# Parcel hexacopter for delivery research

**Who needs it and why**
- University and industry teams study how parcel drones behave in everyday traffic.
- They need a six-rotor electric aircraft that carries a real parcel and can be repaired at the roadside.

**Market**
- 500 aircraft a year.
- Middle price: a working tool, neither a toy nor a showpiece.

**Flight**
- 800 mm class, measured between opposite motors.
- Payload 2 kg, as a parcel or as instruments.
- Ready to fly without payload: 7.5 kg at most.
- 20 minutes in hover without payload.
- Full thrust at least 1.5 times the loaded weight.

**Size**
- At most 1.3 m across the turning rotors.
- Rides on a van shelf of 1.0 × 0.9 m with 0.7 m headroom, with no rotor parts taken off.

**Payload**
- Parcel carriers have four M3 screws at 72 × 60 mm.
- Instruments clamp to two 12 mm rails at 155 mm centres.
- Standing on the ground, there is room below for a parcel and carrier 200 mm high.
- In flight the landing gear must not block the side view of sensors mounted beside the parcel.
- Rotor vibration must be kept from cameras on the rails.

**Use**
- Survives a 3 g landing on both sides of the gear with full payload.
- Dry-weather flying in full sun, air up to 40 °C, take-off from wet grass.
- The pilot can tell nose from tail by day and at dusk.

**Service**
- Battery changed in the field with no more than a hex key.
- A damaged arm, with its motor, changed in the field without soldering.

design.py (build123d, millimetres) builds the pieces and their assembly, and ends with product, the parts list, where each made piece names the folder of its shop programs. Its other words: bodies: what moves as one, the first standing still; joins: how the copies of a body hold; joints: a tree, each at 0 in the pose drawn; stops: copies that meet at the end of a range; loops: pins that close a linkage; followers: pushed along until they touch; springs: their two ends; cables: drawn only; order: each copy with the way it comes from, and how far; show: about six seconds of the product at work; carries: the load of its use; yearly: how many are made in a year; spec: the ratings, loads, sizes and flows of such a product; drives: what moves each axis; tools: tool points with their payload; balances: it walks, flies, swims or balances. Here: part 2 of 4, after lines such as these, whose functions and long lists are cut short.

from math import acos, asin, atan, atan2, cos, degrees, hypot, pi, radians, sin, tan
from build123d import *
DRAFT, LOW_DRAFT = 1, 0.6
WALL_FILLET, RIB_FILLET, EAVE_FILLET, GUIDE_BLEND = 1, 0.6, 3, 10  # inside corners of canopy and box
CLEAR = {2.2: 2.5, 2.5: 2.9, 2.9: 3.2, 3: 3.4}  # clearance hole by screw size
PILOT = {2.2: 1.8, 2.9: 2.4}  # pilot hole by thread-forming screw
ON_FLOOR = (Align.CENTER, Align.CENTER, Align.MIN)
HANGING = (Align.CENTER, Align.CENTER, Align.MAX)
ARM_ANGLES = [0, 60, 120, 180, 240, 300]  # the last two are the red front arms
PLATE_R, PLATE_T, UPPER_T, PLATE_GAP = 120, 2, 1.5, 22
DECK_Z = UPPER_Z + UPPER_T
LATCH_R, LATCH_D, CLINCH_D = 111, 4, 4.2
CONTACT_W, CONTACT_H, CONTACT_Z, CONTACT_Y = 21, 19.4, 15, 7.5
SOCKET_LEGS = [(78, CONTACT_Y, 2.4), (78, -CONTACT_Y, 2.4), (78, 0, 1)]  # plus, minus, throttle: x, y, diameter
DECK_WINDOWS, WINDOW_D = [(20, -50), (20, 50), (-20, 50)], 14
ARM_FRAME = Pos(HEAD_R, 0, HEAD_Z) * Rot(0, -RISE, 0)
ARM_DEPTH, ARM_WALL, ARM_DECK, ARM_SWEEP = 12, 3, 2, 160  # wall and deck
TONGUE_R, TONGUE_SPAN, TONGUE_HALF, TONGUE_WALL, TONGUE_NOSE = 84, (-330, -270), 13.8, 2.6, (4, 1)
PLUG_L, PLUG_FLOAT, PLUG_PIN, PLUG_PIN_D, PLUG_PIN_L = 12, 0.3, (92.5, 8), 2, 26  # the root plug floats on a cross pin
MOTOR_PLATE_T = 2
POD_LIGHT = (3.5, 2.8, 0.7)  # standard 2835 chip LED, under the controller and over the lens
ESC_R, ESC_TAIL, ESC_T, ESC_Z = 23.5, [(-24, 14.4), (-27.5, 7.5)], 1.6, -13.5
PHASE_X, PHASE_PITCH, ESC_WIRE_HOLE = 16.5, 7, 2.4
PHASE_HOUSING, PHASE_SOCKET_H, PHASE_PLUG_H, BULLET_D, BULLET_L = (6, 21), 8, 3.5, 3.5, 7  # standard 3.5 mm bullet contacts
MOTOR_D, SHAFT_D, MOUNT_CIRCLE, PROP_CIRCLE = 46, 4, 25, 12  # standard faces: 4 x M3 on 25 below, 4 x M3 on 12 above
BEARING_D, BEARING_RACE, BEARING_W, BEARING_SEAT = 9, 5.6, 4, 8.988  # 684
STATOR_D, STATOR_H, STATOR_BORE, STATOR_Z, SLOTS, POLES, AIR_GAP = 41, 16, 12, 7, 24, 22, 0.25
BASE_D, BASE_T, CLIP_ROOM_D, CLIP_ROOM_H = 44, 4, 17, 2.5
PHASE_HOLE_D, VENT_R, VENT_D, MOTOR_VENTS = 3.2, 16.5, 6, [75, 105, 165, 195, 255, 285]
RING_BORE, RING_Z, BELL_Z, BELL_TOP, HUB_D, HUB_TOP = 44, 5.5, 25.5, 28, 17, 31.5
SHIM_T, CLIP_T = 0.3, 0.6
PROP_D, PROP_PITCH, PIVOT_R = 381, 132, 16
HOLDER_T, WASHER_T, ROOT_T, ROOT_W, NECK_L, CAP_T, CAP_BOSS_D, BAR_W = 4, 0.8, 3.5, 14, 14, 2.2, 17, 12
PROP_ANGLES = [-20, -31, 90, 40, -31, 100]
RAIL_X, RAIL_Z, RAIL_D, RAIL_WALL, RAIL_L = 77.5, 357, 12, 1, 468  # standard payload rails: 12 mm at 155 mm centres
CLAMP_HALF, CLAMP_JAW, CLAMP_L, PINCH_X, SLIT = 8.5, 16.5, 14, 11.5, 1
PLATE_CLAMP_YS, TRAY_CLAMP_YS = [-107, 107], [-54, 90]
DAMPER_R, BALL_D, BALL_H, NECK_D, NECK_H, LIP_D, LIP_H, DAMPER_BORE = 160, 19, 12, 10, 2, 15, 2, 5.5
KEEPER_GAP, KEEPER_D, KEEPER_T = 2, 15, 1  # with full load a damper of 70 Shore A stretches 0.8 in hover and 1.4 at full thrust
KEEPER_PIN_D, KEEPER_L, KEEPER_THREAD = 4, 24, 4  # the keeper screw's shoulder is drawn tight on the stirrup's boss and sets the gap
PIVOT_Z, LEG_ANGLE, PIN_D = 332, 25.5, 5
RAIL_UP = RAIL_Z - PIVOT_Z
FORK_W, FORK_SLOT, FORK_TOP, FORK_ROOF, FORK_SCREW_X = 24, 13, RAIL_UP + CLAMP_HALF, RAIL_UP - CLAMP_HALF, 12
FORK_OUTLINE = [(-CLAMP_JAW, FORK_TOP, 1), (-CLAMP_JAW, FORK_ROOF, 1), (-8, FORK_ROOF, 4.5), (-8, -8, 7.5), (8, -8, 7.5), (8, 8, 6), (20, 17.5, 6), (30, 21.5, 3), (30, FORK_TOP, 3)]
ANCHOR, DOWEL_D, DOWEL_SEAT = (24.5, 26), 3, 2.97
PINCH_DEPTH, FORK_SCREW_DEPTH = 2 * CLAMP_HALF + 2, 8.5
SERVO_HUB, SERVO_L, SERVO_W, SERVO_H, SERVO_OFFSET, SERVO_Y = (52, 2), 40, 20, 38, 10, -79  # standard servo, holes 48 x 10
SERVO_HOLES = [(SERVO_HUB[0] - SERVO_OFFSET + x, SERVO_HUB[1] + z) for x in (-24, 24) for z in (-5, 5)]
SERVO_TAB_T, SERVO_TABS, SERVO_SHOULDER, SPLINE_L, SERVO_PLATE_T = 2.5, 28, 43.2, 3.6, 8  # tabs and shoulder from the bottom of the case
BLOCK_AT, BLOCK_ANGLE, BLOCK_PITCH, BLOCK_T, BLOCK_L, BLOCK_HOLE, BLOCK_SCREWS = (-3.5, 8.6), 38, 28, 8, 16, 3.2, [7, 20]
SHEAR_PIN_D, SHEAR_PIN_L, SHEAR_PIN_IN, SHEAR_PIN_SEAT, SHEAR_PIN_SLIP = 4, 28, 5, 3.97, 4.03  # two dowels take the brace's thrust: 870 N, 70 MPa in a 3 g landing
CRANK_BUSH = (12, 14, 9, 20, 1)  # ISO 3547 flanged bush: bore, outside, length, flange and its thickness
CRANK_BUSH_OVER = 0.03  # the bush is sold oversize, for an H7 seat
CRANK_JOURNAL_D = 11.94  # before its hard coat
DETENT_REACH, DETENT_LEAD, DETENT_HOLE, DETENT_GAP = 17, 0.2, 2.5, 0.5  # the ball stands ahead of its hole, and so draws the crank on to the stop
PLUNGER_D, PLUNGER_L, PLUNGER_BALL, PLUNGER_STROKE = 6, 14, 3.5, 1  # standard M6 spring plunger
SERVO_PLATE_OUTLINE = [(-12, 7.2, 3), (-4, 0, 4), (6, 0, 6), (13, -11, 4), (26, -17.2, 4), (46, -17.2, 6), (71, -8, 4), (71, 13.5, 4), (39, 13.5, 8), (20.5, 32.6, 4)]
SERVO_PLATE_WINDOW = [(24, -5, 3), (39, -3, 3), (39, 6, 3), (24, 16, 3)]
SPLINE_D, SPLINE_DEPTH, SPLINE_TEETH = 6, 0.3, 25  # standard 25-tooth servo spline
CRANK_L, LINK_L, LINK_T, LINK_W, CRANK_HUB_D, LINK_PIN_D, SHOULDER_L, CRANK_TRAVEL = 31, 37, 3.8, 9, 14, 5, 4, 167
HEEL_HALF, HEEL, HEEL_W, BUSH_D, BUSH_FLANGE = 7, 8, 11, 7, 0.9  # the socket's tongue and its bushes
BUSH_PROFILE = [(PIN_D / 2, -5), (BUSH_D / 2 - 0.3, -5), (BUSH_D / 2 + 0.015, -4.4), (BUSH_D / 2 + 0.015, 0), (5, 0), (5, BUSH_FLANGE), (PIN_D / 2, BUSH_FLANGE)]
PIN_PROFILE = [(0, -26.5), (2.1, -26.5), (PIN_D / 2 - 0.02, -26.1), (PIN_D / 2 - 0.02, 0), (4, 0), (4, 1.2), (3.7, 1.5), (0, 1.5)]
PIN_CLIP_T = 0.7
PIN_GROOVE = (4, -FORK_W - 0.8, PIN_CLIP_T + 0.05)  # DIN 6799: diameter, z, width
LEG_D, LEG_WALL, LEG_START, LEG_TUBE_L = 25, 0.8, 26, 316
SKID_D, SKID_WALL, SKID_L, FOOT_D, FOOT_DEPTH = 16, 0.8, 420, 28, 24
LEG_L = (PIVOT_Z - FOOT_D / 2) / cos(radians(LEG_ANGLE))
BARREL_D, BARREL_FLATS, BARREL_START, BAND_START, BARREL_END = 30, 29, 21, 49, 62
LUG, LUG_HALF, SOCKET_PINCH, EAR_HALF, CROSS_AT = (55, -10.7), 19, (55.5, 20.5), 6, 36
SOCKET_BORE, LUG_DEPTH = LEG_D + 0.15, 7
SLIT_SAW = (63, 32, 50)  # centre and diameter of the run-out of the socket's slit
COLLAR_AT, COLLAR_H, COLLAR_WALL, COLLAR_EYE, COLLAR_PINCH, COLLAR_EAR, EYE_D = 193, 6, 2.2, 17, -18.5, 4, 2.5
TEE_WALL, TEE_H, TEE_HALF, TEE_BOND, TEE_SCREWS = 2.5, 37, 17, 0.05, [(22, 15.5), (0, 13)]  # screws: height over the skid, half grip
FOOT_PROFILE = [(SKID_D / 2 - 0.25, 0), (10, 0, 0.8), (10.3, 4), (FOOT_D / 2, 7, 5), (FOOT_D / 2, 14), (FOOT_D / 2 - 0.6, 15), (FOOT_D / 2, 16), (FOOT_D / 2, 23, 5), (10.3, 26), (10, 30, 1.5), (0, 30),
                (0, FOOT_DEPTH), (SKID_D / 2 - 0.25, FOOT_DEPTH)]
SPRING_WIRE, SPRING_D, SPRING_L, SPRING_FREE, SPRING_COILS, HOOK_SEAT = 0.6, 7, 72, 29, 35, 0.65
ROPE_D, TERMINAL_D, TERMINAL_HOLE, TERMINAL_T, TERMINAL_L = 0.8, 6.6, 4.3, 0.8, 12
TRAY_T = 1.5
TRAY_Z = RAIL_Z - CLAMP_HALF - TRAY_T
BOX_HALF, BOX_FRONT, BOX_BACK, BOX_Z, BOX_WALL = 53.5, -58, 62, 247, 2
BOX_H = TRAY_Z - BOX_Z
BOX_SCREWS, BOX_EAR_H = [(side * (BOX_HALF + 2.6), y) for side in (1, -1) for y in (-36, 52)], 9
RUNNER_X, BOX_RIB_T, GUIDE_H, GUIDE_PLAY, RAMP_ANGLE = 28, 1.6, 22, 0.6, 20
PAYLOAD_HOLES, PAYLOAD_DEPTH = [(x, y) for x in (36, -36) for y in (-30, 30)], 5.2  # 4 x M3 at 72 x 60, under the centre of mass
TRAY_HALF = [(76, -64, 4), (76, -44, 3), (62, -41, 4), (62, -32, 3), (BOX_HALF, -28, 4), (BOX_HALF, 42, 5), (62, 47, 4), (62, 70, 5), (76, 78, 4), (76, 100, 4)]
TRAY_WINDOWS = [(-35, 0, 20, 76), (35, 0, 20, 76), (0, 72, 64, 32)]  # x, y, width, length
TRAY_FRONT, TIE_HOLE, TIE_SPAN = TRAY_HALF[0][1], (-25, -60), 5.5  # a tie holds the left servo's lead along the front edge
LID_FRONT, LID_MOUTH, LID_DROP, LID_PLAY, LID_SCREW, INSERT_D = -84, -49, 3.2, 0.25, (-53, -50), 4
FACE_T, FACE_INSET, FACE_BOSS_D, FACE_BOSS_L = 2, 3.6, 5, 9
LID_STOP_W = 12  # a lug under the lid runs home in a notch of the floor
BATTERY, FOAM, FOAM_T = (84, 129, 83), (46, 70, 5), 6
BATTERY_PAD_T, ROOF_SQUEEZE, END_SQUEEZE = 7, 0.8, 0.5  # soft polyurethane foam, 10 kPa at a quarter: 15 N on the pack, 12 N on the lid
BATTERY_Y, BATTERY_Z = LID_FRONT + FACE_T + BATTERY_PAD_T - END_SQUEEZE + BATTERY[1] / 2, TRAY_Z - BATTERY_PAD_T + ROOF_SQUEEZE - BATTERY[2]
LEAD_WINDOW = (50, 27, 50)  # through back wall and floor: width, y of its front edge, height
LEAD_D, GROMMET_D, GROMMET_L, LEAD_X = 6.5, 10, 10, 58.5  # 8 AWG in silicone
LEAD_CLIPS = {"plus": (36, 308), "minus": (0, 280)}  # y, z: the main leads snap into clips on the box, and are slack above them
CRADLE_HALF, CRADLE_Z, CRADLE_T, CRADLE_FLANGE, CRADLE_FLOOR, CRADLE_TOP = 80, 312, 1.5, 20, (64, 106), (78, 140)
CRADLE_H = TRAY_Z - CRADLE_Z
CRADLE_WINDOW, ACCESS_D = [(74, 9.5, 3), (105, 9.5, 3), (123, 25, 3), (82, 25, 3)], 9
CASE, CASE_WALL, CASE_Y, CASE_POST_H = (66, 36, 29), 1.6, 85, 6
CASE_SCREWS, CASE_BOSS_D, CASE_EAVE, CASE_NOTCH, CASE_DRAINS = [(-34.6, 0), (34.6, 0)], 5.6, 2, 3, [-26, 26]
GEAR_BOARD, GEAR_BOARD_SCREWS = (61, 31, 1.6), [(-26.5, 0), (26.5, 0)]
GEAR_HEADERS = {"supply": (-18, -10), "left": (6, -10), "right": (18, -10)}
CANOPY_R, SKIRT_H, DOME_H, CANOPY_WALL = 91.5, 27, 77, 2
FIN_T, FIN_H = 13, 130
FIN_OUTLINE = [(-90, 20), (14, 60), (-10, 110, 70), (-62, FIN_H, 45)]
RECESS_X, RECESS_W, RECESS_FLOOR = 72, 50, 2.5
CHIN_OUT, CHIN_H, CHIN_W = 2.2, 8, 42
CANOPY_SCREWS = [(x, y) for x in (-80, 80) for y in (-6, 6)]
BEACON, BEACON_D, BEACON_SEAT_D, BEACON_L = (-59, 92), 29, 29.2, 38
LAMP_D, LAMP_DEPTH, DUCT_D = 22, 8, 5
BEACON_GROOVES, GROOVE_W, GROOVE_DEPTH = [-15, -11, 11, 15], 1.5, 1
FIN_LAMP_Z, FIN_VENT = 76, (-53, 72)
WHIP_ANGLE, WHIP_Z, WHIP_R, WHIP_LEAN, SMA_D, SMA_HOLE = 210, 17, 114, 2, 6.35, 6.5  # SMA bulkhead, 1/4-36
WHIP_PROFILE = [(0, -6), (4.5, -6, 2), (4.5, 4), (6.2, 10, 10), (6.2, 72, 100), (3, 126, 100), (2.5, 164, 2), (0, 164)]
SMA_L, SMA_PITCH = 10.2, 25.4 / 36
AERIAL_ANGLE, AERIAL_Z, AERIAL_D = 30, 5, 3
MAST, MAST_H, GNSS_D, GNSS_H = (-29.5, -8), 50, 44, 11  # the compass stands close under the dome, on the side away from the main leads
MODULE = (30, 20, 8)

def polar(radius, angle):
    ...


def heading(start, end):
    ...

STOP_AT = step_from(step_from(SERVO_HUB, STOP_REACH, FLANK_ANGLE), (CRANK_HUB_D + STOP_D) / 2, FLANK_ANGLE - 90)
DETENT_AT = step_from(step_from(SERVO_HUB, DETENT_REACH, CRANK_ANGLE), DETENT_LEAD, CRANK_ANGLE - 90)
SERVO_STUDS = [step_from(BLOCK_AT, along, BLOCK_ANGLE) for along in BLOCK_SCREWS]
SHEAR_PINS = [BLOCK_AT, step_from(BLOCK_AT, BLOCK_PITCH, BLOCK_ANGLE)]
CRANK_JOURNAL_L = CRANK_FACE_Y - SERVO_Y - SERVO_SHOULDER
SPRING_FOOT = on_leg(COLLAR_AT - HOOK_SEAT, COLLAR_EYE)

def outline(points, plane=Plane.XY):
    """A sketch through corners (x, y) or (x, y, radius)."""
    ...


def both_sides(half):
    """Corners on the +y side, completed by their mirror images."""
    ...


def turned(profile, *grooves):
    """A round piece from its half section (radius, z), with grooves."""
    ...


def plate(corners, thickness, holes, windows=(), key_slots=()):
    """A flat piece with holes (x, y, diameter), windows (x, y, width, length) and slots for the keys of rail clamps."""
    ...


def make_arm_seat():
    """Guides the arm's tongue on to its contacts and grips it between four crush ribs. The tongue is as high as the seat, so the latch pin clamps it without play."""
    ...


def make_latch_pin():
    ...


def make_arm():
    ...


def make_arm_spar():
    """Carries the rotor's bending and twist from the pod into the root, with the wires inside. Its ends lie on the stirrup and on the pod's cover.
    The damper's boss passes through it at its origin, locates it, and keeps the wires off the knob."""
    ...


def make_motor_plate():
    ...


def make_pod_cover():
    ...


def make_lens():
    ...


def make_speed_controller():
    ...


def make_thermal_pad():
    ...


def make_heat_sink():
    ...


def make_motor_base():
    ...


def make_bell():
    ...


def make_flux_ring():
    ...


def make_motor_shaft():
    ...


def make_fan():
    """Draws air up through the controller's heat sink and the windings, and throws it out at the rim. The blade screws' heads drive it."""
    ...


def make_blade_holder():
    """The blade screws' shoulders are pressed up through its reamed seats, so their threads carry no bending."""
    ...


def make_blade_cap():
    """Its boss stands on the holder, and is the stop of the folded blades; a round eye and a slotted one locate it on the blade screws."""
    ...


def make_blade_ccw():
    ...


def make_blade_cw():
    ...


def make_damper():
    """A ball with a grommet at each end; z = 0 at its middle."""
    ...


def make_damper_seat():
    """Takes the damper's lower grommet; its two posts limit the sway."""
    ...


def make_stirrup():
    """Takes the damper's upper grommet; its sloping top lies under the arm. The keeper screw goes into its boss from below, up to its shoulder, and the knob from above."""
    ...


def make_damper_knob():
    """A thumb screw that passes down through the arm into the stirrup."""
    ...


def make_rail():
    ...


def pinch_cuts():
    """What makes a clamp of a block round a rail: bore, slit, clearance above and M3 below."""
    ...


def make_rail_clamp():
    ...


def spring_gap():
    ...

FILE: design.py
def make_retract_fork():
    with BuildPart() as part:
        with BuildSketch(Plane.XZ):
            add(outline(FORK_OUTLINE))
            Circle(PIN_D / 2, mode=Mode.SUBTRACT)
            with Locations(ANCHOR):
                Circle(DOWEL_SEAT / 2, mode=Mode.SUBTRACT)
            with Locations(*SERVO_STUDS):
                Circle(3 / 2, mode=Mode.SUBTRACT)
            with Locations(*SHEAR_PINS):
                Circle(SHEAR_PIN_SLIP / 2, mode=Mode.SUBTRACT)
        extrude(amount=FORK_W / 2, both=True)
        with Locations((0, 0, FORK_ROOF)):
            Box(80, FORK_SLOT, 30, align=HANGING, mode=Mode.SUBTRACT)
        extrude(spring_gap(), FORK_TOP, mode=Mode.SUBTRACT)
        with Locations((0, 0, RAIL_UP)):
            add(pinch_cuts(), mode=Mode.SUBTRACT)
        with Locations((FORK_SCREW_X, 0, FORK_TOP)):
            Hole(3 / 2, FORK_SCREW_DEPTH)
    return part.part


def barrel_plan():
    with BuildSketch() as sketch:
        Circle(BARREL_D / 2)
        Rectangle(BARREL_D + 2, BARREL_FLATS, mode=Mode.INTERSECT)
    return sketch.sketch


def band_plan():
    """The socket's mouth: a lug for the link on each face, and the pinch ears."""
    return outline(both_sides([(-BARREL_D / 2 - 0.5, LUG_HALF, 1), (LUG[1] + 5, LUG_HALF, 1), (8, BARREL_FLATS / 2, 8), (14.2, EAR_HALF, 6.5), (SOCKET_PINCH[1] + 3.5, EAR_HALF, 1)]))


def tongue_side():
    return outline([(-HEEL_HALF, -BARREL_START), (HEEL_HALF, -BARREL_START), (HEEL_HALF, HEEL), (-HEEL_HALF, HEEL)], Plane.XZ)


def make_leg_socket():
    with BuildPart() as part:
        extrude(tongue_side(), HEEL_W / 2, both=True)
        extrude(Plane.XY.offset(-BAND_START) * barrel_plan(), BAND_START - BARREL_START)
        extrude(Plane.XY.offset(-BARREL_END) * band_plan(), BARREL_END - BAND_START)
        add(turned([(0, -LEG_START), (SOCKET_BORE / 2, -LEG_START), (SOCKET_BORE / 2, 0.5 - BARREL_END), (LEG_D / 2 + 0.5, -BARREL_END), (0, -BARREL_END)]), mode=Mode.SUBTRACT)
        with BuildSketch(Plane.XZ):
            Circle(BUSH_D / 2)
            with Locations((0, -CROSS_AT)):
                Circle(CLEAR[3] / 2)
            with Locations((SOCKET_PINCH[1], -SOCKET_PINCH[0])):
                Circle(3 / 2)
        extrude(amount=LUG_HALF, both=True, mode=Mode.SUBTRACT)
        with Locations(*[Pos(LUG[1], side * LUG_HALF, -LUG[0]) * Rot(-side * 90, 0, 0) for side in (1, -1)]):
            Hole(4 / 2, LUG_DEPTH)
        with Locations(Pos(SOCKET_PINCH[1], 0, -SOCKET_PINCH[0]) * Rot(90, 0, 0)):
            Cylinder(CLEAR[3] / 2, EAR_HALF, align=ON_FLOOR, mode=Mode.SUBTRACT)
        with Locations((SLIT_SAW[1], 0, -SLIT_SAW[0])):
            Cylinder(SLIT_SAW[2] / 2, SLIT, rotation=(90, 0, 0), mode=Mode.SUBTRACT)
    return part.part


def make_pivot_bush():
    return turned(BUSH_PROFILE)


def make_pivot_pin():
    return turned(PIN_PROFILE, PIN_GROOVE)


def make_servo_block():
    """Stands the servo plate off the fork; its two dowels lead the brace's thrust from the one into the other."""
    with BuildPart() as part:
        with Locations((BLOCK_PITCH / 2, 0)):
            Box(BLOCK_PITCH + BLOCK_T, BLOCK_T, BLOCK_L, align=ON_FLOOR)
        with Locations((0, 0, BLOCK_L), (BLOCK_PITCH, 0, BLOCK_L)):
            CounterSinkHole(SHEAR_PIN_SEAT / 2, SHEAR_PIN_D / 2 + 0.3, counter_sink_angle=90)
        with Locations(*[(x, 0) for x in BLOCK_SCREWS]):
            Hole(BLOCK_HOLE / 2)
    return part.part


def servo_plate_plan():
    with BuildSketch() as sketch:
        add(outline(SERVO_PLATE_OUTLINE))
        add(outline(SERVO_PLATE_WINDOW), mode=Mode.SUBTRACT)
    return sketch.sketch


SERVO_PLATE_SEATS = [(*SERVO_HUB, CRANK_BUSH[1]), *[(*p, SHEAR_PIN_SLIP) for p in SHEAR_PINS]]  # reamed: x, y, diameter


def make_servo_plate():
    """Carries the crank's bearing, stop and detent; the servo stands on spacers before it and only turns the crank."""
    with BuildPart() as part:
        extrude(servo_plate_plan(), SERVO_PLATE_T / 2, both=True)
        for x, y, diameter in SERVO_PLATE_SEATS:
            with Locations(*[Pos(x, y) * Rot(turn, 0, 0) * Pos(0, 0, SERVO_PLATE_T / 2) for turn in (0, 180)]):
                CounterSinkHole(diameter / 2, diameter / 2 + 0.3, counter_sink_angle=90)
        with Locations(*SERVO_STUDS):
            Hole(BLOCK_HOLE / 2)
        with Locations(*SERVO_HOLES, STOP_AT):
            Hole(3 / 2)
        with Locations(DETENT_AT):
            Hole(PLUNGER_D / 2)
    return part.part


SPLINE = [polar(SPLINE_D / 2 - SPLINE_DEPTH * (k % 2), 180 * k / SPLINE_TEETH) for k in range(2 * SPLINE_TEETH)]


def lever_plan(length, hub_d):
    """Two eyes joined by their common tangents."""
    angle = degrees(acos((hub_d - LINK_W) / 2 / length))
    (x0, y0), (x1, y1) = polar(hub_d / 2, angle), polar(LINK_W / 2, angle)
    with BuildSketch() as sketch:
        with BuildLine():
            ThreePointArc((x0, y0), (-hub_d / 2, 0), (x0, -y0))
            Line((x0, -y0), (length + x1, -y1))
            ThreePointArc((length + x1, -y1), (length + LINK_W / 2, 0), (length + x1, y1))
            Line((length + x1, y1), (x0, y0))
        make_face()
    return sketch.sketch


def make_crank():
    """Its journal runs in the servo plate's bush and takes the brace's thrust: 460 N, 35 MPa at the bush's edge, in a 3 g landing."""
    with BuildPart() as part:
        extrude(lever_plan(CRANK_L, CRANK_HUB_D), LINK_T / 2, both=True)
        Cylinder(CRANK_JOURNAL_D / 2, LINK_T / 2 + CRANK_JOURNAL_L, align=ON_FLOOR)
        chamfer(part.edges().sort_by(Axis.Z)[-1], 0.4)
        extrude(outline(SPLINE), LINK_T + CRANK_JOURNAL_L, both=True, mode=Mode.SUBTRACT)
        with Locations((CRANK_L, 0)):
            Hole(LINK_PIN_D / 2)
        with Locations((DETENT_REACH, 0)):
            Hole(DETENT_HOLE / 2)
    return part.part


def make_link():
    with BuildPart() as part:
        extrude(lever_plan(LINK_L, LINK_W), LINK_T / 2, both=True)
        Hole(4 / 2)
        with Locations((LINK_L, 0)):
            Hole(LINK_PIN_D / 2)
    return part.part


LEG_HOLES = [CROSS_AT - LEG_START, LEG_L - TEE_SCREWS[0][0] - LEG_START]


def drilled_tube(diameter, wall, length, holes):
    with BuildPart() as part:
        add(make_ring(diameter - 2 * wall, diameter, length))
        for z, screw, rotation in holes:
            with Locations((0, 0, z)):
                Cylinder(CLEAR[screw] / 2, 2 * diameter, rotation=rotation, mode=Mode.SUBTRACT)
    return part.part


def make_leg_tube():
    return drilled_tube(LEG_D, LEG_WALL, LEG_TUBE_L, [(LEG_HOLES[0], 3, (90, 0, 0)), (LEG_HOLES[1], 2.5, (0, 90, 0))])


def make_skid():
    return drilled_tube(SKID_D, SKID_WALL, SKID_L, [(SKID_L / 2, 2.5, (0, 90, 0))])


TEE_LEDGE = LEG_L - LEG_START - LEG_TUBE_L


def tee_neck(inset):
    """Leads the socket's wall down to the ends of the sleeve: round above, and narrow across the skid below."""
    leg = LEG_D / 2 + TEE_WALL - inset
    with BuildPart() as part:
        with BuildSketch():
            Ellipse(SKID_D / 2 + TEE_WALL - 0.6 - inset, leg - 1)
        with BuildSketch(Plane.XY.offset(TEE_LEDGE)):
            Circle(leg)
        loft()
    return part.part


def tee_socket():
    """The room for the leg, with a ledge that it stands on."""
    foot, depth = LEG_D / 2 + TEE_BOND, TEE_H - TEE_LEDGE + 20
    with BuildPart() as part:
        add(tee_neck(TEE_WALL + LEG_WALL))
        with Locations((0, 0, TEE_LEDGE)):
            Cone(foot, foot + depth * tan(radians(LOW_DRAFT)), depth, align=ON_FLOOR)
    return part.part


def tee_bore(side):
    """Half of the room for the skid."""
    waist, length = SKID_D / 2 + TEE_BOND, TEE_HALF + 20
    with BuildPart() as part:
        Cone(waist, waist + length * tan(radians(LOW_DRAFT)), length, rotation=(-side * 90, 0, 0), align=ON_FLOOR)
    return part.part


def make_tee():
    """Socket and sleeve are closed rings, bonded to their tubes and bolted across; z = 0 on the skid's axis."""
    with BuildPart() as part:
        add(tee_neck(0))
        with Locations((0, 0, TEE_LEDGE)):
            Cylinder(LEG_D / 2 + TEE_WALL, TEE_H - TEE_LEDGE, align=ON_FLOOR)
        Cylinder(SKID_D / 2 + TEE_WALL, 2 * TEE_HALF, rotation=(90, 0, 0))
        for z, grip in TEE_SCREWS:
            with Locations(*[Pos(0, 0, z) * Rot(0, side * 90, 0) for side in (1, -1)]):
                Cone(4, 3.5, grip, align=ON_FLOOR)
                Cylinder(CLEAR[2.5] / 2, grip, align=ON_FLOOR, mode=Mode.SUBTRACT)
        for room in (tee_socket(), tee_bore(1), tee_bore(-1)):
            add(room, mode=Mode.SUBTRACT)
    return part.part


def collar_blank():
    """z = 0 at its middle, from where its faces are drafted both ways."""
    outer = LEG_D / 2 + COLLAR_WALL
    with BuildPart() as part:
        with BuildSketch():
            Circle(outer)
            add(outline(both_sides([(0, 1.2), (COLLAR_EYE + 3, 1.2)])))
            add(outline(both_sides([(COLLAR_PINCH - 3.5, COLLAR_EAR, 1), (0, COLLAR_EAR)])))
        extrude(amount=COLLAR_H / 2, taper=LOW_DRAFT)
        Cone(LEG_D / 2, LEG_D / 2 + 0.03, COLLAR_H / 2, align=ON_FLOOR, mode=Mode.SUBTRACT)
        extrude(outline([(-0.7, 0), (0.7, 0), (0.8, COLLAR_H), (-0.8, COLLAR_H)], Plane.YZ), -LEG_D, mode=Mode.SUBTRACT)
        mirror(about=Plane.XY)
    return part.part


def make_collar():
    with BuildPart() as part:
        add(collar_blank())
        for x, diameter in ((COLLAR_EYE, EYE_D), (COLLAR_PINCH, CLEAR[2.5])):
            with Locations((x, 0)):
                Cylinder(diameter / 2, 3 * COLLAR_EAR, rotation=(90, 0, 0), mode=Mode.SUBTRACT)
    return part.part


def make_skid_end():
    return turned(FOOT_PROFILE)


def make_assist_spring():
    """Extension spring with a half hook at each end. It is stretched most with the leg down, where its 5 N about balance the leg's weight, and stays taut with the leg up."""
    return make_ring(SPRING_D - 2 * SPRING_WIRE, SPRING_D, SPRING_L)


# ---------------------------------------------------------------- tray, box and cradle

TRAY_OUTLINE = [*TRAY_HALF, *[(-x, y, r) for x, y, r in TRAY_HALF[::-1]]]
TRAY_SCREWS = [(side * (RAIL_X - PINCH_X), y) for y in TRAY_CLAMP_YS for side in (1, -1)]
TRAY_HOLES = [*[(*p, CLEAR[3]) for p in TRAY_SCREWS], *[(*p, CLEAR[2.9]) for p in BOX_SCREWS], (*TIE_HOLE, CLEAR[3])]


def make_tray():
    return plate(TRAY_OUTLINE, TRAY_T, TRAY_HOLES, TRAY_WINDOWS, TRAY_CLAMP_YS)


def box_body(inset):
    """The box's outside, or with an inset the room in it, which runs out at the front. z = 0 at the rim."""
    front = BOX_FRONT - 5 * inset
    plan = [(inset - BOX_HALF, front), (BOX_HALF - inset, front), (BOX_HALF - inset, BOX_BACK - inset, 5 - inset), (inset - BOX_HALF, BOX_BACK - inset, 5 - inset)]
    with BuildPart() as part:
        extrude(outline(plan), inset - BOX_H, taper=LOW_DRAFT)
    return part.part


def lead_window():
    """The pack's plugs go in ahead of it and come out here, and follow it back the same way."""
    width, front, height = LEAD_WINDOW
    with BuildPart() as part:
        with BuildSketch(Plane.XY.offset(-BOX_H)), Locations((0, BOX_BACK)):
            RectangleRounded(width, 2 * (BOX_BACK - front), 8)
        extrude(amount=height, taper=3)
    return part.part


def box_blank():
    """The tray is its roof. The pack slides in from the front: two ramps lift it on to the runners, and two flared guides centre it."""
    floor, start, end, slope = BOX_WALL - BOX_H, LID_MOUTH + 0.5, BOX_BACK - BOX_WALL, tan(radians(RAMP_ANGLE))
    lift, guide, wall = BATTERY_Z - BOX_Z - BOX_WALL, BATTERY[0] / 2 + GUIDE_PLAY, BOX_HALF - BOX_WALL + floor * tan(radians(LOW_DRAFT))
    throat = start + (wall - guide) / slope
    flare = [(wall + 2, start - 2 / slope, RIB_FILLET), (guide, throat, GUIDE_BLEND), (guide, end, RIB_FILLET)]
    with BuildPart() as ribs:
        with BuildSketch(Plane.XY.offset(floor)), GridLocations(2 * RUNNER_X, 0, 2, 1):
            RectangleRounded(BOX_RIB_T, 2 * end, RIB_FILLET)
        extrude(amount=lift, taper=DRAFT)
        for side in (1, -1):
            plan = [(side * x, y, r) for x, y, r in flare] + [(side * (x + BOX_RIB_T), y, r) for x, y, r in flare[::-1]]
            extrude(outline(plan, Plane.XY.offset(floor)), GUIDE_H, taper=LOW_DRAFT)
        with Locations(*[(x, y, -BOX_H) for x, y in PAYLOAD_HOLES]):
            Cone(INSERT_D, INSERT_D - 0.15, PAYLOAD_DEPTH + 1.3, align=ON_FLOOR)
        with Locations((0, 0, floor)):
            Box(3 * BOX_HALF, 3 * BOX_BACK, BOX_WALL, align=HANGING)
        fillet(ribs.faces().filter_by_position(Axis.Z, floor - 0.1, floor + 0.1)[0].inner_wires().edges(), RIB_FILLET)
        ramp = [(-2 * BOX_BACK, floor), (start, floor), (BOX_BACK, floor + (BOX_BACK - start) * slope), (-2 * BOX_BACK, 0)]
        extrude(outline(ramp, Plane.YZ), RUNNER_X + BOX_RIB_T, both=True, mode=Mode.SUBTRACT)
    with BuildPart() as room:
        add(box_body(BOX_WALL))
        fillet(room.edges().group_by(Axis.Z)[0].sort_by(Axis.Y)[1:], WALL_FILLET)
        add(ribs.part, mode=Mode.SUBTRACT)
    with BuildPart() as part:
        add(box_body(0))
        with Locations(*BOX_SCREWS):
            Cone(3.3, 3.5, BOX_EAR_H, align=HANGING)
            Cylinder(PILOT[2.9] / 2, BOX_EAR_H, align=HANGING, mode=Mode.SUBTRACT)
        add(room.part, mode=Mode.SUBTRACT)
        with Locations(*[(x, y, -BOX_H) for x, y in PAYLOAD_HOLES]):
            Cylinder(INSERT_D / 2, PAYLOAD_DEPTH, align=ON_FLOOR, mode=Mode.SUBTRACT)
        add(lead_window(), mode=Mode.SUBTRACT)
        with BuildSketch(Plane.XY.offset(floor)), Locations((0, BOX_FRONT)):
            Rectangle(LID_STOP_W + 1, 2 * (LID_MOUTH - BOX_FRONT))
        extrude(amount=-BOX_WALL, mode=Mode.SUBTRACT)
    return part.part

def lid_corners(inset):
    """The lid's mouth as x, z and radius; z = 0 at the box's rim."""
    bottom, top = BOX_WALL + LID_PLAY + inset - BOX_H, -LID_DROP - inset
    half = [(BOX_HALF - BOX_WALL - LID_PLAY - inset + z * tan(radians(LOW_DRAFT)), z, 3.2 - inset) for z in (bottom, top)]
    return [*half, *[(-x, z, r) for x, z, r in half[::-1]]]


LID_DEPTH = LID_MOUTH - LID_FRONT - FACE_T
LID_TAPER = LID_DEPTH * tan(radians(LOW_DRAFT))
FACE_SCREWS = [p[:2] for p in lid_corners(LID_TAPER + FACE_INSET)]


def lid_body(inset):
    """The lid's outside, or with an inset its hollow."""
    with BuildPart() as part:
        extrude(outline(lid_corners(inset), Plane.XZ.offset(-LID_MOUTH)), LID_DEPTH, taper=LOW_DRAFT)
    return part.part


def lid_blank():
    pad_x, wall_x, front = BOX_HALF - BOX_WALL - 5.2, BOX_HALF - BOX_WALL - 2, Plane.XZ.offset(-LID_FRONT - FACE_T)
    with BuildPart() as part:
        add(lid_body(0))
        add(lid_body(BOX_WALL), mode=Mode.SUBTRACT)
        for side in (1, -1):
            pad = [(side * x, LID_SCREW[1] + z) for x, z in both_sides([(pad_x, INSERT_D), (wall_x, INSERT_D)])]
            extrude(outline(pad, front), -LID_DEPTH, taper=LOW_DRAFT)
        with Locations(front), Locations(*FACE_SCREWS):
            Cone(FACE_BOSS_D / 2 - 0.15, FACE_BOSS_D / 2, FACE_BOSS_L, align=HANGING)
            Cylinder(PILOT[2.2] / 2, FACE_BOSS_L, align=HANGING, mode=Mode.SUBTRACT)
        with BuildSketch(Plane.XZ.offset(-LID_MOUTH)), Locations((0, LID_PLAY - BOX_H)):
            Rectangle(LID_STOP_W, 1.5 * BOX_WALL, align=ON_FLOOR[1:])
        extrude(amount=BOX_WALL, taper=DRAFT)
    return part.part


def with_lid_screws(blank, diameter):
    with BuildPart() as part:
        add(blank)
        with Locations((0, *LID_SCREW)):
            Cylinder(diameter / 2, 3 * BOX_HALF, rotation=(0, 90, 0), mode=Mode.SUBTRACT)
    return part.part


def make_battery_box():
    return with_lid_screws(box_blank(), CLEAR[3])


def make_box_lid():
    return with_lid_screws(lid_blank(), INSERT_D)


def make_lid_face():
    return plate(lid_corners(LID_TAPER), FACE_T, [(*p, CLEAR[2.2]) for p in FACE_SCREWS])


def foam(thickness):
    with BuildPart() as part:
        with BuildSketch():
            RectangleRounded(*FOAM)
        extrude(amount=thickness)
    return part.part


def make_foam_pad():
    return foam(FOAM_T)


def make_battery_pad():
    return foam(BATTERY_PAD_T)


CRADLE_BEND = 2 * CRADLE_T
CRADLE_SIDE = [(CRADLE_FLOOR[0], 0), (CRADLE_FLOOR[1], 0), (CRADLE_FLOOR[1], CRADLE_BEND + 1), (CRADLE_TOP[1], CRADLE_H - CRADLE_BEND - 1), (CRADLE_TOP[1], CRADLE_H),
               (CRADLE_TOP[0], CRADLE_H), (CRADLE_TOP[0], CRADLE_H - CRADLE_BEND - 1), (CRADLE_FLOOR[0], CRADLE_BEND + 1)]


def make_cradle():
    """Hangs behind the box and carries the retract controller."""
    with BuildPart() as part:
        with BuildSketch(Plane.XZ):
            with Locations((0, CRADLE_H / 2)):
                RectangleRounded(2 * CRADLE_HALF, CRADLE_H, CRADLE_BEND)
                RectangleRounded(2 * (CRADLE_HALF - CRADLE_T), CRADLE_H - 2 * CRADLE_T, CRADLE_T, mode=Mode.SUBTRACT)
            with Locations((0, CRADLE_H)):
                Rectangle(2 * (CRADLE_HALF - CRADLE_FLANGE), 10, mode=Mode.SUBTRACT)
        extrude(amount=-CRADLE_TOP[1])
        extrude(outline(CRADLE_SIDE, Plane.YZ), CRADLE_HALF, both=True, mode=Mode.INTERSECT)
        extrude(outline(CRADLE_WINDOW, Plane.YZ), CRADLE_HALF, both=True, mode=Mode.SUBTRACT)
        with Locations(*TRAY_SCREWS[2:]):
            Hole(CLEAR[3] / 2)
            Hole(ACCESS_D / 2, CRADLE_T)
    return part.part


def make_controller_case():
    """The leads come in under the lid's eave through notches in the rear wall, which also has two drains at the floor."""
    with BuildPart() as part:
        with BuildSketch():
            RectangleRounded(*CASE[:2], 4)
        extrude(amount=CASE[2])
        offset(amount=-CASE_WALL, openings=part.faces().sort_by(Axis.Z)[-1])
        with Locations(*GEAR_BOARD_SCREWS):
            Cylinder(2.8, CASE_POST_H, align=ON_FLOOR)
            Hole(PILOT[2.2] / 2)
        with Locations(*CASE_SCREWS):
            Cylinder(CASE_BOSS_D / 2, CASE[2], align=ON_FLOOR)
            Hole(PILOT[2.2] / 2)
        for name, (x, _) in GEAR_HEADERS.items():
            with Locations((x, CASE[1] / 2, CASE[2])):
                Box(CASE_NOTCH + 4.5 * (name == "supply"), 3 * CASE_WALL, CASE_NOTCH, align=HANGING, mode=Mode.SUBTRACT)
        with Locations(*[(x, CASE[1] / 2, CASE_WALL) for x in CASE_DRAINS]):
            Box(CASE_NOTCH, 3 * CASE_WALL, CASE_WALL, align=ON_FLOOR, mode=Mode.SUBTRACT)
    return part.part


def make_controller_lid():
    """Overhangs the case all round; a lip at each end locates it between the walls."""
    with BuildPart() as part:
        with BuildSketch():
            RectangleRounded(2 * CASE_SCREWS[1][0] + CASE_BOSS_D + CASE_EAVE, CASE[1] + 2 * CASE_EAVE, 4)
        extrude(amount=CASE_WALL)
        with GridLocations(CASE[0] - 10, 0, 2, 1):
            Box(CASE_WALL, CASE[1] - 2 * CASE_WALL - 0.6, 2, align=HANGING)
        with Locations(*CASE_SCREWS):
            Hole(CLEAR[2.2] / 2)
    return part.part


def make_retract_controller():
    with BuildPart() as part:
        with BuildSketch():
            RectangleRounded(*GEAR_BOARD[:2], 2)
            with Locations(*GEAR_BOARD_SCREWS):
                Circle(CLEAR[2.2] / 2, mode=Mode.SUBTRACT)
        extrude(amount=GEAR_BOARD[2])
    return part.part


# ---------------------------------------------------------------- canopy

DOME_R = (CANOPY_R**2 + (DOME_H - SKIRT_H) ** 2) / (2 * (DOME_H - SKIRT_H))
FIN_FRONT, FIN_FOOT = FIN_OUTLINE[0]
LEAN = tan(radians(LOW_DRAFT))
SMA_SEATS = (CANOPY_R - CANOPY_WALL - WHIP_Z * LEAN - 0.15, CANOPY_R - (WHIP_Z - 5) * LEAN)


def on_fin_front(z):
    """A frame on the fin's front face, whose z points out of it."""
    return Pos(0, FIN_FRONT + (z - FIN_FOOT) * LEAN, z) * Rot(90 - LOW_DRAFT, 0, 0)


def radial(angle, radius, z):
    """A frame whose z points away from the aircraft's axis."""
    return Rot(0, 0, angle) * Pos(radius, 0, z) * Rot(0, 90, 0)


def canopy_chin():
    """The skirt flares out under the fin."""
    with BuildPart() as part:
        Cone(CANOPY_R + CHIN_OUT, CANOPY_R - CHIN_OUT, 2 * CHIN_H, align=ON_FLOOR)
        with BuildSketch(), Locations((0, -CANOPY_R)):
            Rectangle(CHIN_W, CHIN_W)
        extrude(amount=2 * CHIN_H, taper=3, mode=Mode.INTERSECT)
    return part.part


def canopy_body(inset):
    """The canopy's outside, or with an inset the room under it: dome, fin and a recess over each arm. Inside corners are rounded; the outside edges stay crisp."""
    radius, ball, centre = CANOPY_R - inset, DOME_R - inset, DOME_H - DOME_R
    eave_r = radius - SKIRT_H * LEAN
    eave = (eave_r, centre + (ball**2 - eave_r**2) ** 0.5)
    with BuildPart() as fin:
        with BuildSketch(Plane.YZ):
            add(outline([*FIN_OUTLINE, (FIN_FRONT + (FIN_H - FIN_FOOT) * LEAN, FIN_H, 2.5)]))
            if inset:
                offset(amount=-inset)
        extrude(amount=FIN_T, both=True)
        root, tip = FIN_T / 2 - inset + FIN_H * LEAN, FIN_T / 2 - inset - 10 * LEAN
        extrude(outline([(-root, 0), (root, 0), (tip, FIN_H + 10), (-tip, FIN_H + 10)], Plane.XZ), CANOPY_R, both=True, mode=Mode.INTERSECT)
        if inset:
            fillet(fin.edges().filter_by(lambda e: abs(e.center().X) > 1), WALL_FILLET)
    with BuildPart() as recess:
        plan = both_sides([(RECESS_X - inset, RECESS_W / 2 + inset, 2 + inset), (CANOPY_R + 9, RECESS_W / 2 + inset)])
        extrude(outline(plan, Plane.XY.offset(DOME_H)), (0 if inset else RECESS_FLOOR) - DOME_H, taper=LOW_DRAFT)
        if not inset:
            fillet(recess.edges().group_by(Axis.Z)[0], WALL_FILLET)
    with BuildPart() as part:
        with BuildSketch(Plane.YZ) as profile:
            with BuildLine():
                Polyline((0, centre + ball), (0, 0), (radius, 0), eave)
                RadiusArc(eave, (0, centre + ball), -ball)
            make_face()
            if inset:
                fillet(profile.vertices().sort_by_distance((*eave, 0))[0], EAVE_FILLET)
        revolve(axis=Axis.Z)
        add(fin.part)
        if not inset:
            fillet(part.edges(Select.NEW), WALL_FILLET)
            add(canopy_chin())
        with PolarLocations(0, len(ARM_ANGLES)):
            add(recess.part, mode=Mode.SUBTRACT)
        if inset:
            fillet(part.edges(Select.NEW).filter_by(lambda e: e.center().Z > 1), WALL_FILLET)
    return part.part


def canopy_blank():
    with BuildPart() as part:
        add(canopy_body(0))
        add(canopy_body(CANOPY_WALL), mode=Mode.SUBTRACT)
        with Locations(*CANOPY_SCREWS):
            Hole(CLEAR[3] / 2)
        with Locations((0, *BEACON)):
            Cylinder(BEACON_SEAT_D / 2, 2 * FIN_T, rotation=(0, 90, 0), mode=Mode.SUBTRACT)
    return part.part


CANOPY_HOLES = [(on_fin_front(BEACON[1]), CLEAR[3], 5), (on_fin_front(FIN_LAMP_Z), 3.1, 5), (Pos(FIN_T / 2 + 1, *FIN_VENT) * Rot(0, 90, 0), 4, FIN_T + 3.5),
                (radial(WHIP_ANGLE, CANOPY_R, WHIP_Z), SMA_HOLE, 6), (radial(AERIAL_ANGLE, CANOPY_R, AERIAL_Z), AERIAL_D + 0.1, 5)]  # mouth, diameter, depth


def make_canopy():
    with BuildPart() as part:
        add(canopy_blank())
        for mouth, diameter, depth in CANOPY_HOLES:
            with Locations(mouth):
                Hole(diameter / 2, depth)
    return part.part


def make_beacon_barrel():
    with BuildPart() as part:
        Cylinder(BEACON_D / 2, BEACON_L)
        chamfer(part.edges().filter_by(GeomType.CIRCLE), 1)
        Hole(LAMP_D / 2)
        with Locations(*[(0, 0, z - GROOVE_W / 2) for z in BEACON_GROOVES]):
            add(make_ring(BEACON_D - 2 * GROOVE_DEPTH, BEACON_D + 2, GROOVE_W), mode=Mode.SUBTRACT)
        Cylinder(DUCT_D / 2, BEACON_D, rotation=(0, 90, 0), align=ON_FLOOR, mode=Mode.SUBTRACT)
        Cylinder(3 / 2, BEACON_D, rotation=(90, 0, 0), align=ON_FLOOR, mode=Mode.SUBTRACT)
    return part.part


# ---------------------------------------------------------------- bought parts


def make_ring(bore, outside, length):
    with BuildPart() as part:
        with BuildSketch():
            Circle(outside / 2)
            Circle(bore / 2, mode=Mode.SUBTRACT)
        extrude(amount=length)
    return part.part


def socket_screw(profile, key):
    top = max(p[1] for p in profile)
    with BuildPart() as part:
        add(turned(profile))
        with BuildSketch(Plane.XY.offset(top)):
            RegularPolygon(key / 2, 6, major_radius=False)
        extrude(amount=-0.55 * key, mode=Mode.SUBTRACT)
    return part.part


def shank(d, length):
    return [(0, -length), (d / 2 - 0.3, -length), (d / 2, 0.3 - length), (d / 2, 0)]


def make_cap_screw(d, length):
    head, key = {2.5: (4.5, 2), 3: (5.5, 2.5)}[d]
    return socket_screw([*shank(d, length), (head / 2, 0), (head / 2, d), (0, d)], key)


def make_button_screw(d, length):
    head, height, key = {2.5: (4.7, 1.4, 1.5), 3: (5.7, 1.65, 2)}[d]
    return socket_screw([*shank(d, length), (head / 2, 0), (head / 2, 0.3), (head * 0.38, height * 0.7), (head * 0.23, height), (0, height)], key)


def make_countersunk_screw():
    return socket_screw([*shank(3, 8)[:3], (1.5, -1.86), (3.36, 0), (0, 0)], 2)


def make_grub_screw():
    return socket_screw([*shank(2, 6), (0, 0)], 0.9)


def make_shoulder_screw(d, shoulder, thread_l):
    """With a low head; its thread is one size under the shoulder."""
    journal, head = d / 2 - 0.02, d / 2 + 1.5
    return socket_screw([*shank(d - 1, shoulder + thread_l)[:3], ((d - 1) / 2, -shoulder), (journal, -shoulder), (journal, 0), (head, 0), (head, 2), (0, 2)], d / 2)


def make_tapping_screw(d, length):
    head, height = {2.2: (4.2, 1.8), 2.9: (5.5, 2.4)}[d]
    with BuildPart() as part:
        add(turned([(0, -length), (0.1 * d, -length), (d / 2, 0.8 * d - length), (d / 2, 0), (head / 2, 0), (head / 2, height * 0.6), (head / 3, height), (0, height)]))
        with Locations((0, 0, height)):
            Box(d, 0.5, height, mode=Mode.SUBTRACT)
            Box(0.5, d, height, mode=Mode.SUBTRACT)
    return part.part


def make_hexagon(bore, flats, height, collar=0):
    """A nut, a nylon-insert nut or a tapped spacer."""
    with BuildPart() as part:
        with BuildSketch():
            RegularPolygon(flats / 2, 6, major_radius=False)
        extrude(amount=height)
        if collar:
            Cylinder(flats * 0.45, height + collar, align=ON_FLOOR)
        Hole(bore / 2)
    return part.part


def make_clinch_nut():
    return turned([(1.5, -0.9), (CLINCH_D / 2, -0.9), (CLINCH_D / 2, 0), (3.15, 0), (3.15, 1.5), (1.5, 1.5)])


def make_broaching_nut():
    """For circuit boards: the teeth of its shank cut their own way into the hole."""
    shank = CLINCH_D / 2 + 0.04  # the knurl is drawn plain
    return turned([(1.5, -1.5), (shank - 0.2, -1.5), (shank, -1.2), (shank, 0), (2.8, 0), (2.8, 1.5), (1.5, 1.5)])


def make_deck_grommet():
    return turned(both_sides([(WINDOW_D / 2, UPPER_T / 2), (WINDOW_D / 2 + 1.5, UPPER_T / 2), (WINDOW_D / 2 + 1.5, UPPER_T / 2 + 1.2, 0.8), (WINDOW_D / 2 - 1, UPPER_T / 2 + 1.2, 0.8)]))


def make_insert():
    return turned([(1.5, -4), (INSERT_D / 2, -4), (INSERT_D / 2, 0), (1.5, 0)])


def make_e_clip(groove, outside, thickness):
    with BuildPart() as part:
        add(make_ring(groove, outside, thickness))
        extrude(outline(both_sides([(0, 0.3 * groove), (outside, 0.6 * outside)])), thickness, mode=Mode.SUBTRACT)
    return part.part


def make_dowel(diameter, length):
    with BuildPart() as part:
        Cylinder(diameter / 2, length, align=ON_FLOOR)
        chamfer(part.edges().filter_by(GeomType.CIRCLE), 0.3)
    return part.part


def make_crank_bush():
    bore, seat, length, flange, thickness = CRANK_BUSH
    outside = seat + CRANK_BUSH_OVER
    return turned([(bore / 2, thickness - length), (outside / 2 - 0.3, thickness - length), (outside / 2, thickness - length + 0.6), (outside / 2, 0), (flange / 2, 0), (flange / 2, thickness), (bore / 2, thickness)])


def make_detent_body():
    """z = 0 at the face that the ball stands out of."""
    bore = PLUNGER_BALL / 2 + 0.03
    return turned([*shank(PLUNGER_D, PLUNGER_L), (bore, 0), (bore, -PLUNGER_BALL), (0, -PLUNGER_BALL)])


def make_detent_ball():
    with BuildPart() as part:
        Sphere(PLUNGER_BALL / 2)
    return part.part


def make_stator():
    with BuildPart() as part:
        with BuildSketch():
            Circle(STATOR_D / 2)
            Circle(STATOR_BORE / 2, mode=Mode.SUBTRACT)
            with PolarLocations(STATOR_D / 2, SLOTS, 180 / SLOTS):
                Rectangle(6, 1, mode=Mode.SUBTRACT)
        extrude(amount=STATOR_H)
        with Locations((0, 0, STATOR_H / 2)), PolarLocations(16, SLOTS):
            Box(6.5, 3.2, STATOR_H + 4)
    return part.part


def make_magnet_ring():
    bore = STATOR_D + 2 * AIR_GAP
    with BuildPart() as part:
        add(make_ring(bore, RING_BORE - 0.06, STATOR_H))
        with PolarLocations(bore / 2, POLES, 180 / POLES):
            Box(1.4, 1, STATOR_H, align=ON_FLOOR, mode=Mode.SUBTRACT)
    return part.part


CONTACT_PINS = [(CONTACT_Y, 3.5), (-CONTACT_Y, 3.5), (0, 1.5)]  # y, diameter


def make_root_socket():
    with BuildPart() as part:
        with Locations((TONGUE_R, 0)):
            Box(12, CONTACT_W, CONTACT_H, align=(Align.MAX, Align.CENTER, Align.MIN))
        for y, diameter in CONTACT_PINS:
            with Locations((TONGUE_R, y, CONTACT_Z)):
                Cylinder(diameter / 2, 17, rotation=(0, 90, 0), mode=Mode.SUBTRACT)
        for x, y, diameter in SOCKET_LEGS:
            with Locations((x, y)):
                Cylinder(diameter / 2, PLATE_T + 1, align=HANGING)
    return part.part


def make_root_plug():
    with BuildPart() as part:
        with Locations((TONGUE_R, 0, CONTACT_H - PLUG_FLOAT)):
            Box(PLUG_L, CONTACT_W - 2 * PLUG_FLOAT, CONTACT_H - PLUG_PIN[1] + 2.5, align=(Align.MIN, Align.CENTER, Align.MAX))
        with Locations((PLUG_PIN[0], 0, PLUG_PIN[1])):
            Cylinder(PLUG_PIN_D / 2 + PLUG_FLOAT, CONTACT_W, rotation=(90, 0, 0), mode=Mode.SUBTRACT)
        for y, diameter in CONTACT_PINS:
            with Locations(Pos(TONGUE_R - 7.5, y, CONTACT_Z) * Rot(0, 90, 0)):
                add(make_dowel(diameter, 15))
    return part.part


def make_phase_plug():
    """Bonded under the motor plate. The winding's ends are threaded through its hollow pins and soldered at their tips."""
    with BuildPart() as part:
        Box(*PHASE_HOUSING, PHASE_PLUG_H, align=HANGING)
        with Locations((0, 0, -PHASE_PLUG_H - BULLET_L)), GridLocations(0, PHASE_PITCH, 1, 3):
            add(make_dowel(BULLET_D, BULLET_L + 1))
    return part.part


def make_phase_socket():
    """Stands on the controller's back, and takes the motor's plug as the pod is closed."""
    with BuildPart() as part:
        Box(*PHASE_HOUSING, PHASE_SOCKET_H, align=ON_FLOOR)
        with GridLocations(0, PHASE_PITCH, 1, 3):
            Cylinder(ESC_WIRE_HOLE / 2 - 0.15, ESC_T + 1, align=HANGING)
            with Locations((0, 0, PHASE_SOCKET_H)):
                CounterSinkHole(BULLET_D / 2, BULLET_D / 2 + 0.7, BULLET_L, 60)
    return part.part


def make_block(width, length, height, corner=0):
    with BuildPart() as part:
        Box(width, length, height, align=ON_FLOOR)
        if corner:
            fillet(part.edges().filter_by(Axis.Z), corner)
            chamfer(part.edges().group_by(Axis.Z)[-1], corner / 3)
    return part.part


def make_band(width, height, thickness, breadth, buckle):
    """A strap or a cable tie round a rectangle, with its buckle or head underneath."""
    with BuildPart() as part:
        with BuildSketch(Plane.XZ):
            RectangleRounded(width + 2 * thickness, height + 2 * thickness, thickness)
            with Locations((0, -height / 2)):
                Rectangle(*buckle, align=HANGING[1:])
            Rectangle(width, height, mode=Mode.SUBTRACT)
        extrude(amount=breadth / 2, both=True)
    return part.part


def make_servo_case():
    """z runs from its bottom, which faces forward, to its output."""
    with BuildPart() as part:
        with BuildSketch(), Locations((-SERVO_OFFSET, 0)):
            RectangleRounded(SERVO_L, SERVO_W, 1.5)
        extrude(amount=SERVO_H)
        with BuildSketch(Plane.XY.offset(SERVO_TABS)):
            with Locations((-SERVO_OFFSET, 0)):
                RectangleRounded(SERVO_L + 15, SERVO_W - 1.5, 1.5)
            with Locations(*[(x - SERVO_HUB[0], z - SERVO_HUB[1]) for x, z in SERVO_HOLES]):
                Circle(CLEAR[3] / 2, mode=Mode.SUBTRACT)
        extrude(amount=-SERVO_TAB_T)
        Cylinder(6.5, SERVO_H + 3, align=ON_FLOOR)
        Hole(4.05)
        with Locations((-SERVO_OFFSET, 0)), GridLocations(SERVO_L - 5, SERVO_W - 5, 2, 2):
            Hole(1.6, 1)
    return part.part


def make_servo_output():
    """The splined shaft, with the bright idler hub at its other end."""
    with BuildPart() as part:
        add(turned([(0, -1), (1.5, -1), (1.5, -1.6), (5, -1.6), (5.5, -1.1), (5.5, -0.1), (4, -0.1), (4, SERVO_SHOULDER), (0, SERVO_SHOULDER)]))
        extrude(outline(SPLINE, Plane.XY.offset(SERVO_SHOULDER)), SPLINE_L)
        with Locations((0, 0, SERVO_SHOULDER + SPLINE_L)):
            Hole(3 / 2, 8)
    return part.part


def make_rope_terminal():
    """An eye round the origin, with its crimp in a sleeve along z."""
    with BuildPart() as part:
        Cylinder(TERMINAL_D / 2, TERMINAL_T, rotation=(90, 0, 0))
        add(turned([(0, 2.6), (2.2, 2.6, 0.8), (2.2, 5.5), (1, TERMINAL_L), (0, TERMINAL_L)]))
        Cylinder(TERMINAL_HOLE / 2, TERMINAL_T, rotation=(90, 0, 0), mode=Mode.SUBTRACT)
    return part.part


def make_rail_cap():
    return turned([(0, -8), (RAIL_D / 2 - RAIL_WALL + 0.25, -8, 1), (RAIL_D / 2 - RAIL_WALL + 0.25, 0), (RAIL_D / 2 + 0.2, 0), (RAIL_D / 2 + 0.2, 6, 4), (0, 6)])


MAIN_PLUG_L, SPARE_PLUG_L, SERVO_PLUG_L, LAMP_PLUG_L, SERVO_LEAD_D = 36, 20, 18, 12, 2.6


def make_main_plug():
    return turned(both_sides([(0, MAIN_PLUG_L / 2), (4, MAIN_PLUG_L / 2), (6.5, 10, 8), (6.5, 0.6), (6, 0.2)]))


def make_lead_clip():
    """Its adhesive foot lies on x = 0; the lead runs along z, and snaps in and out through the open side."""
    with BuildPart() as part:
        Box(1.5, 13, 19, align=(Align.MIN, Align.CENTER, Align.CENTER))
        with Locations((LEAD_X - BOX_HALF, 0)):
            Cylinder(LEAD_D / 2 + 1, 8)
            Hole(LEAD_D / 2)
            Box(LEAD_D, 0.7 * LEAD_D, 8, align=(Align.MIN, Align.CENTER, Align.CENTER), mode=Mode.SUBTRACT)
    return part.part


def make_spare_plug():
    with BuildPart() as part:
        extrude(outline(both_sides([(-8, 4, 1), (5.5, 4), (8, 1.5)])), SPARE_PLUG_L)
        with Locations((0, 0, SPARE_PLUG_L)), GridLocations(7.2, 0, 2, 1):
            Hole(2.2, 8)
    return part.part


def make_power_module():
    with BuildPart() as part:
        with Locations((-5, 0)):
            Box(*MODULE, align=HANGING)
        Hole(GROMMET_D / 2 + 0.1)
    return part.part


def make_gnss():
    return turned([(0, -6), (1.5, -6), (1.5, 0), (GNSS_D / 2, 0), (GNSS_D / 2, GNSS_H, 6), (0, GNSS_H)])


def make_beacon_lamp():
    return turned([(0, -LAMP_DEPTH), (LAMP_D / 2 - 0.04, -LAMP_DEPTH), (LAMP_D / 2 - 0.04, 0), (LAMP_D / 2 + 1, 0), (LAMP_D / 2 + 1, 6, 5.5), (0, 6)])


def make_status_lamp():
    with BuildPart() as part:
        add(turned([(0, 0), (1.9, 0), (1.9, 1), (1.5, 1), (1.5, 5.2, 1.4), (0, 5.2)]))
        Box(3, 0.5, 4, align=HANGING)
    return part.part


def make_antenna_socket():
    with BuildPart() as part:
        with BuildSketch():
            RegularPolygon(4.5, 6, major_radius=False)
        extrude(amount=-2)
        Cylinder(2, 7, align=HANGING)
        Cylinder(SMA_D / 2, SMA_L, align=ON_FLOOR)
    return part.part


def make_whip_antenna():
    """Its coupling lies along x and starts at x = 0; the whip stands on a knuckle."""
    knuckle = WHIP_R - SMA_SEATS[1] - 3
    with BuildPart() as part:
        add(turned([(SMA_D / 2, 0), (5.5, 0), (5.5, 8), (4, 10), (4, knuckle), (0, knuckle), (0, 5), (SMA_D / 2, 5)]), rotation=(0, 90, 0))
        with Locations((knuckle, 0)):
            add(turned(WHIP_PROFILE), rotation=(0, WHIP_LEAN, 0))
    return part.part


def make_receiver_aerial():
    with BuildPart() as part:
        with BuildLine(Plane.XZ):
            FilletPolyline((-5, 0), (6, 0), (25, 16), radius=6)
        with BuildSketch(Plane.YZ.offset(-5)):
            Circle(AERIAL_D / 2)
        sweep()
    return part.part


# ---------------------------------------------------------------- places

FLIP, TO_FRONT, TO_BACK, OUTWARD, INWARD = Rot(180, 0, 0), Rot(90, 0, 0), Rot(-90, 0, 0), Rot(0, 90, 0), Rot(0, -90, 0)
SIDES = {"right": 1, "left": -1}  # as seen from ahead
SPOKES = [Rot(0, 0, a) for a in ARM_ANGLES]
ARMS = [spoke * ARM_FRAME for spoke in SPOKES]
MOTORS = [arm * Pos(0, 0, MOTOR_PLATE_T) for arm in ARMS]
ROTORS = [motor * Rot(0, 0, a) for motor, a in zip(MOTORS, PROP_ANGLES)]
PIVOTS = [[rotor * Rot(0, 0, a) * Pos(PIVOT_R, 0, 0) for a in (0, 180)] for rotor in ROTORS]
DAMPERS = [spoke * Pos(DAMPER_R, 0, 0) for spoke in SPOKES]
FORKS = [Rot(0, 0, a) * Pos(RAIL_X, 0, PIVOT_Z) for a in (0, 180)]
LEGS = [fork * Rot(0, -LEG_ANGLE, 0) for fork in FORKS]
TEES = [leg * Pos(0, 0, -LEG_L) for leg in LEGS]
SPRINGS = [fork * Pos(SPRING_FOOT[0], 0, SPRING_FOOT[1]) * Rot(0, 90 - heading(SPRING_FOOT, ANCHOR), 0) for fork in FORKS]
DECK = Pos(0, 0, DECK_Z)
LID_SEATS = [Pos(0, LID_SCREW[0], TRAY_Z + LID_SCREW[1]) * face * Pos(0, 0, BOX_HALF + LID_SCREW[1] * LEAN) for face in (OUTWARD, INWARD)]
RED_PLUG = Plane((34, 62, 196), z_dir=(0.8, -0.45, -0.4)).location
BLACK_PLUG = Plane((0, 65, 213), z_dir=(0.65, -0.45, -0.6)).location
SPARE_PLUG = Plane((101, 148, 308), x_dir=(0.45, -0.9, 0), z_dir=(0.4, 0.2, -0.9)).location
SERVO_PLUG = Pos(-88, -78, TRAY_Z + 0.5) * OUTWARD
LAMP_PLUG = DECK * Pos(0, -52, 38)
LOOM_TIE = Pos(TIE_HOLE[0], TRAY_FRONT - SERVO_LEAD_D + TIE_SPAN / 2, TRAY_Z + TRAY_T / 2) * Rot(180, 0, 90)
CLIPS = {pole: Pos(BOX_HALF - (TRAY_Z - z) * LEAN, y, z) * Rot(0, LOW_DRAFT, 0) for pole, (y, z) in LEAD_CLIPS.items()}
REAR_PAD_DROP = (BOX_H - LEAD_WINDOW[2]) / 2
CASE_TOP = CRADLE_Z + CRADLE_T + CASE[2]


def at_retract(side, place, y, angle=0):
    """A frame on either retract whose x points outward, turned up by the angle, and whose z points forward."""
    x, z = polar(1, angle)
    return Plane((side * (RAIL_X + place[0]), y, PIVOT_Z + place[1]), x_dir=(side * x, 0, z), z_dir=(0, -1, 0)).location


def on_rail(side, y):
    return Pos(side * RAIL_X, y, RAIL_Z) * Rot(0, 0, 90 - 90 * side)


if __name__ == "__main__":
    sides = list(SIDES.values())
    arm, arm_seat, latch_pin, motor_plate, pod_cover, lens = make_arm(), make_arm_seat(), make_latch_pin(), make_motor_plate(), make_pod_cover(), make_lens()
    arm_spar, speed_controller, heat_sink, thermal_pad, pod_light = make_arm_spar(), make_speed_controller(), make_heat_sink(), make_thermal_pad(), make_block(*POD_LIGHT)
    motor_base, bell, flux_ring, motor_shaft, fan, stator, magnet_ring = make_motor_base(), make_bell(), make_flux_ring(), make_motor_shaft(), make_fan(), make_stator(), make_magnet_ring()
    inner_ring, outer_ring = make_ring(SHAFT_D, BEARING_RACE, BEARING_W), make_ring(BEARING_RACE + 0.1, BEARING_D, BEARING_W)
    shim, shaft_clip, pin_clip, grub_screw = make_ring(SHAFT_D + 0.1, BEARING_RACE, SHIM_T), make_e_clip(3.2, 7, CLIP_T), make_e_clip(4, 9, PIN_CLIP_T), make_grub_screw()
    blade_holder, blade_cap, blade_ccw, blade_cw, blade_washer = make_blade_holder(), make_blade_cap(), make_blade_ccw(), make_blade_cw(), make_ring(5.2, 10, WASHER_T)
    phase_sleeve, phase_plug, phase_socket = make_ring(2.5, PHASE_HOLE_D - 0.06, MOTOR_PLATE_T + BASE_T), make_phase_plug(), make_phase_socket()
    root_socket, root_plug, plug_pin, cable_tie = make_root_socket(), make_root_plug(), make_dowel(PLUG_PIN_D, PLUG_PIN_L), make_band(23.6, ARM_DEPTH, 0.8, 2.5, (4, 3))
    damper, damper_seat, stirrup, damper_knob, keeper_washer = make_damper(), make_damper_seat(), make_stirrup(), make_damper_knob(), make_ring(4.3, KEEPER_D, KEEPER_T)
    keeper_screw = make_shoulder_screw(KEEPER_PIN_D, KEEPER_L, KEEPER_THREAD)
    rail, rail_cap, rail_clamp, retract_fork, leg_socket = make_rail(), make_rail_cap(), make_rail_clamp(), make_retract_fork(), make_leg_socket()
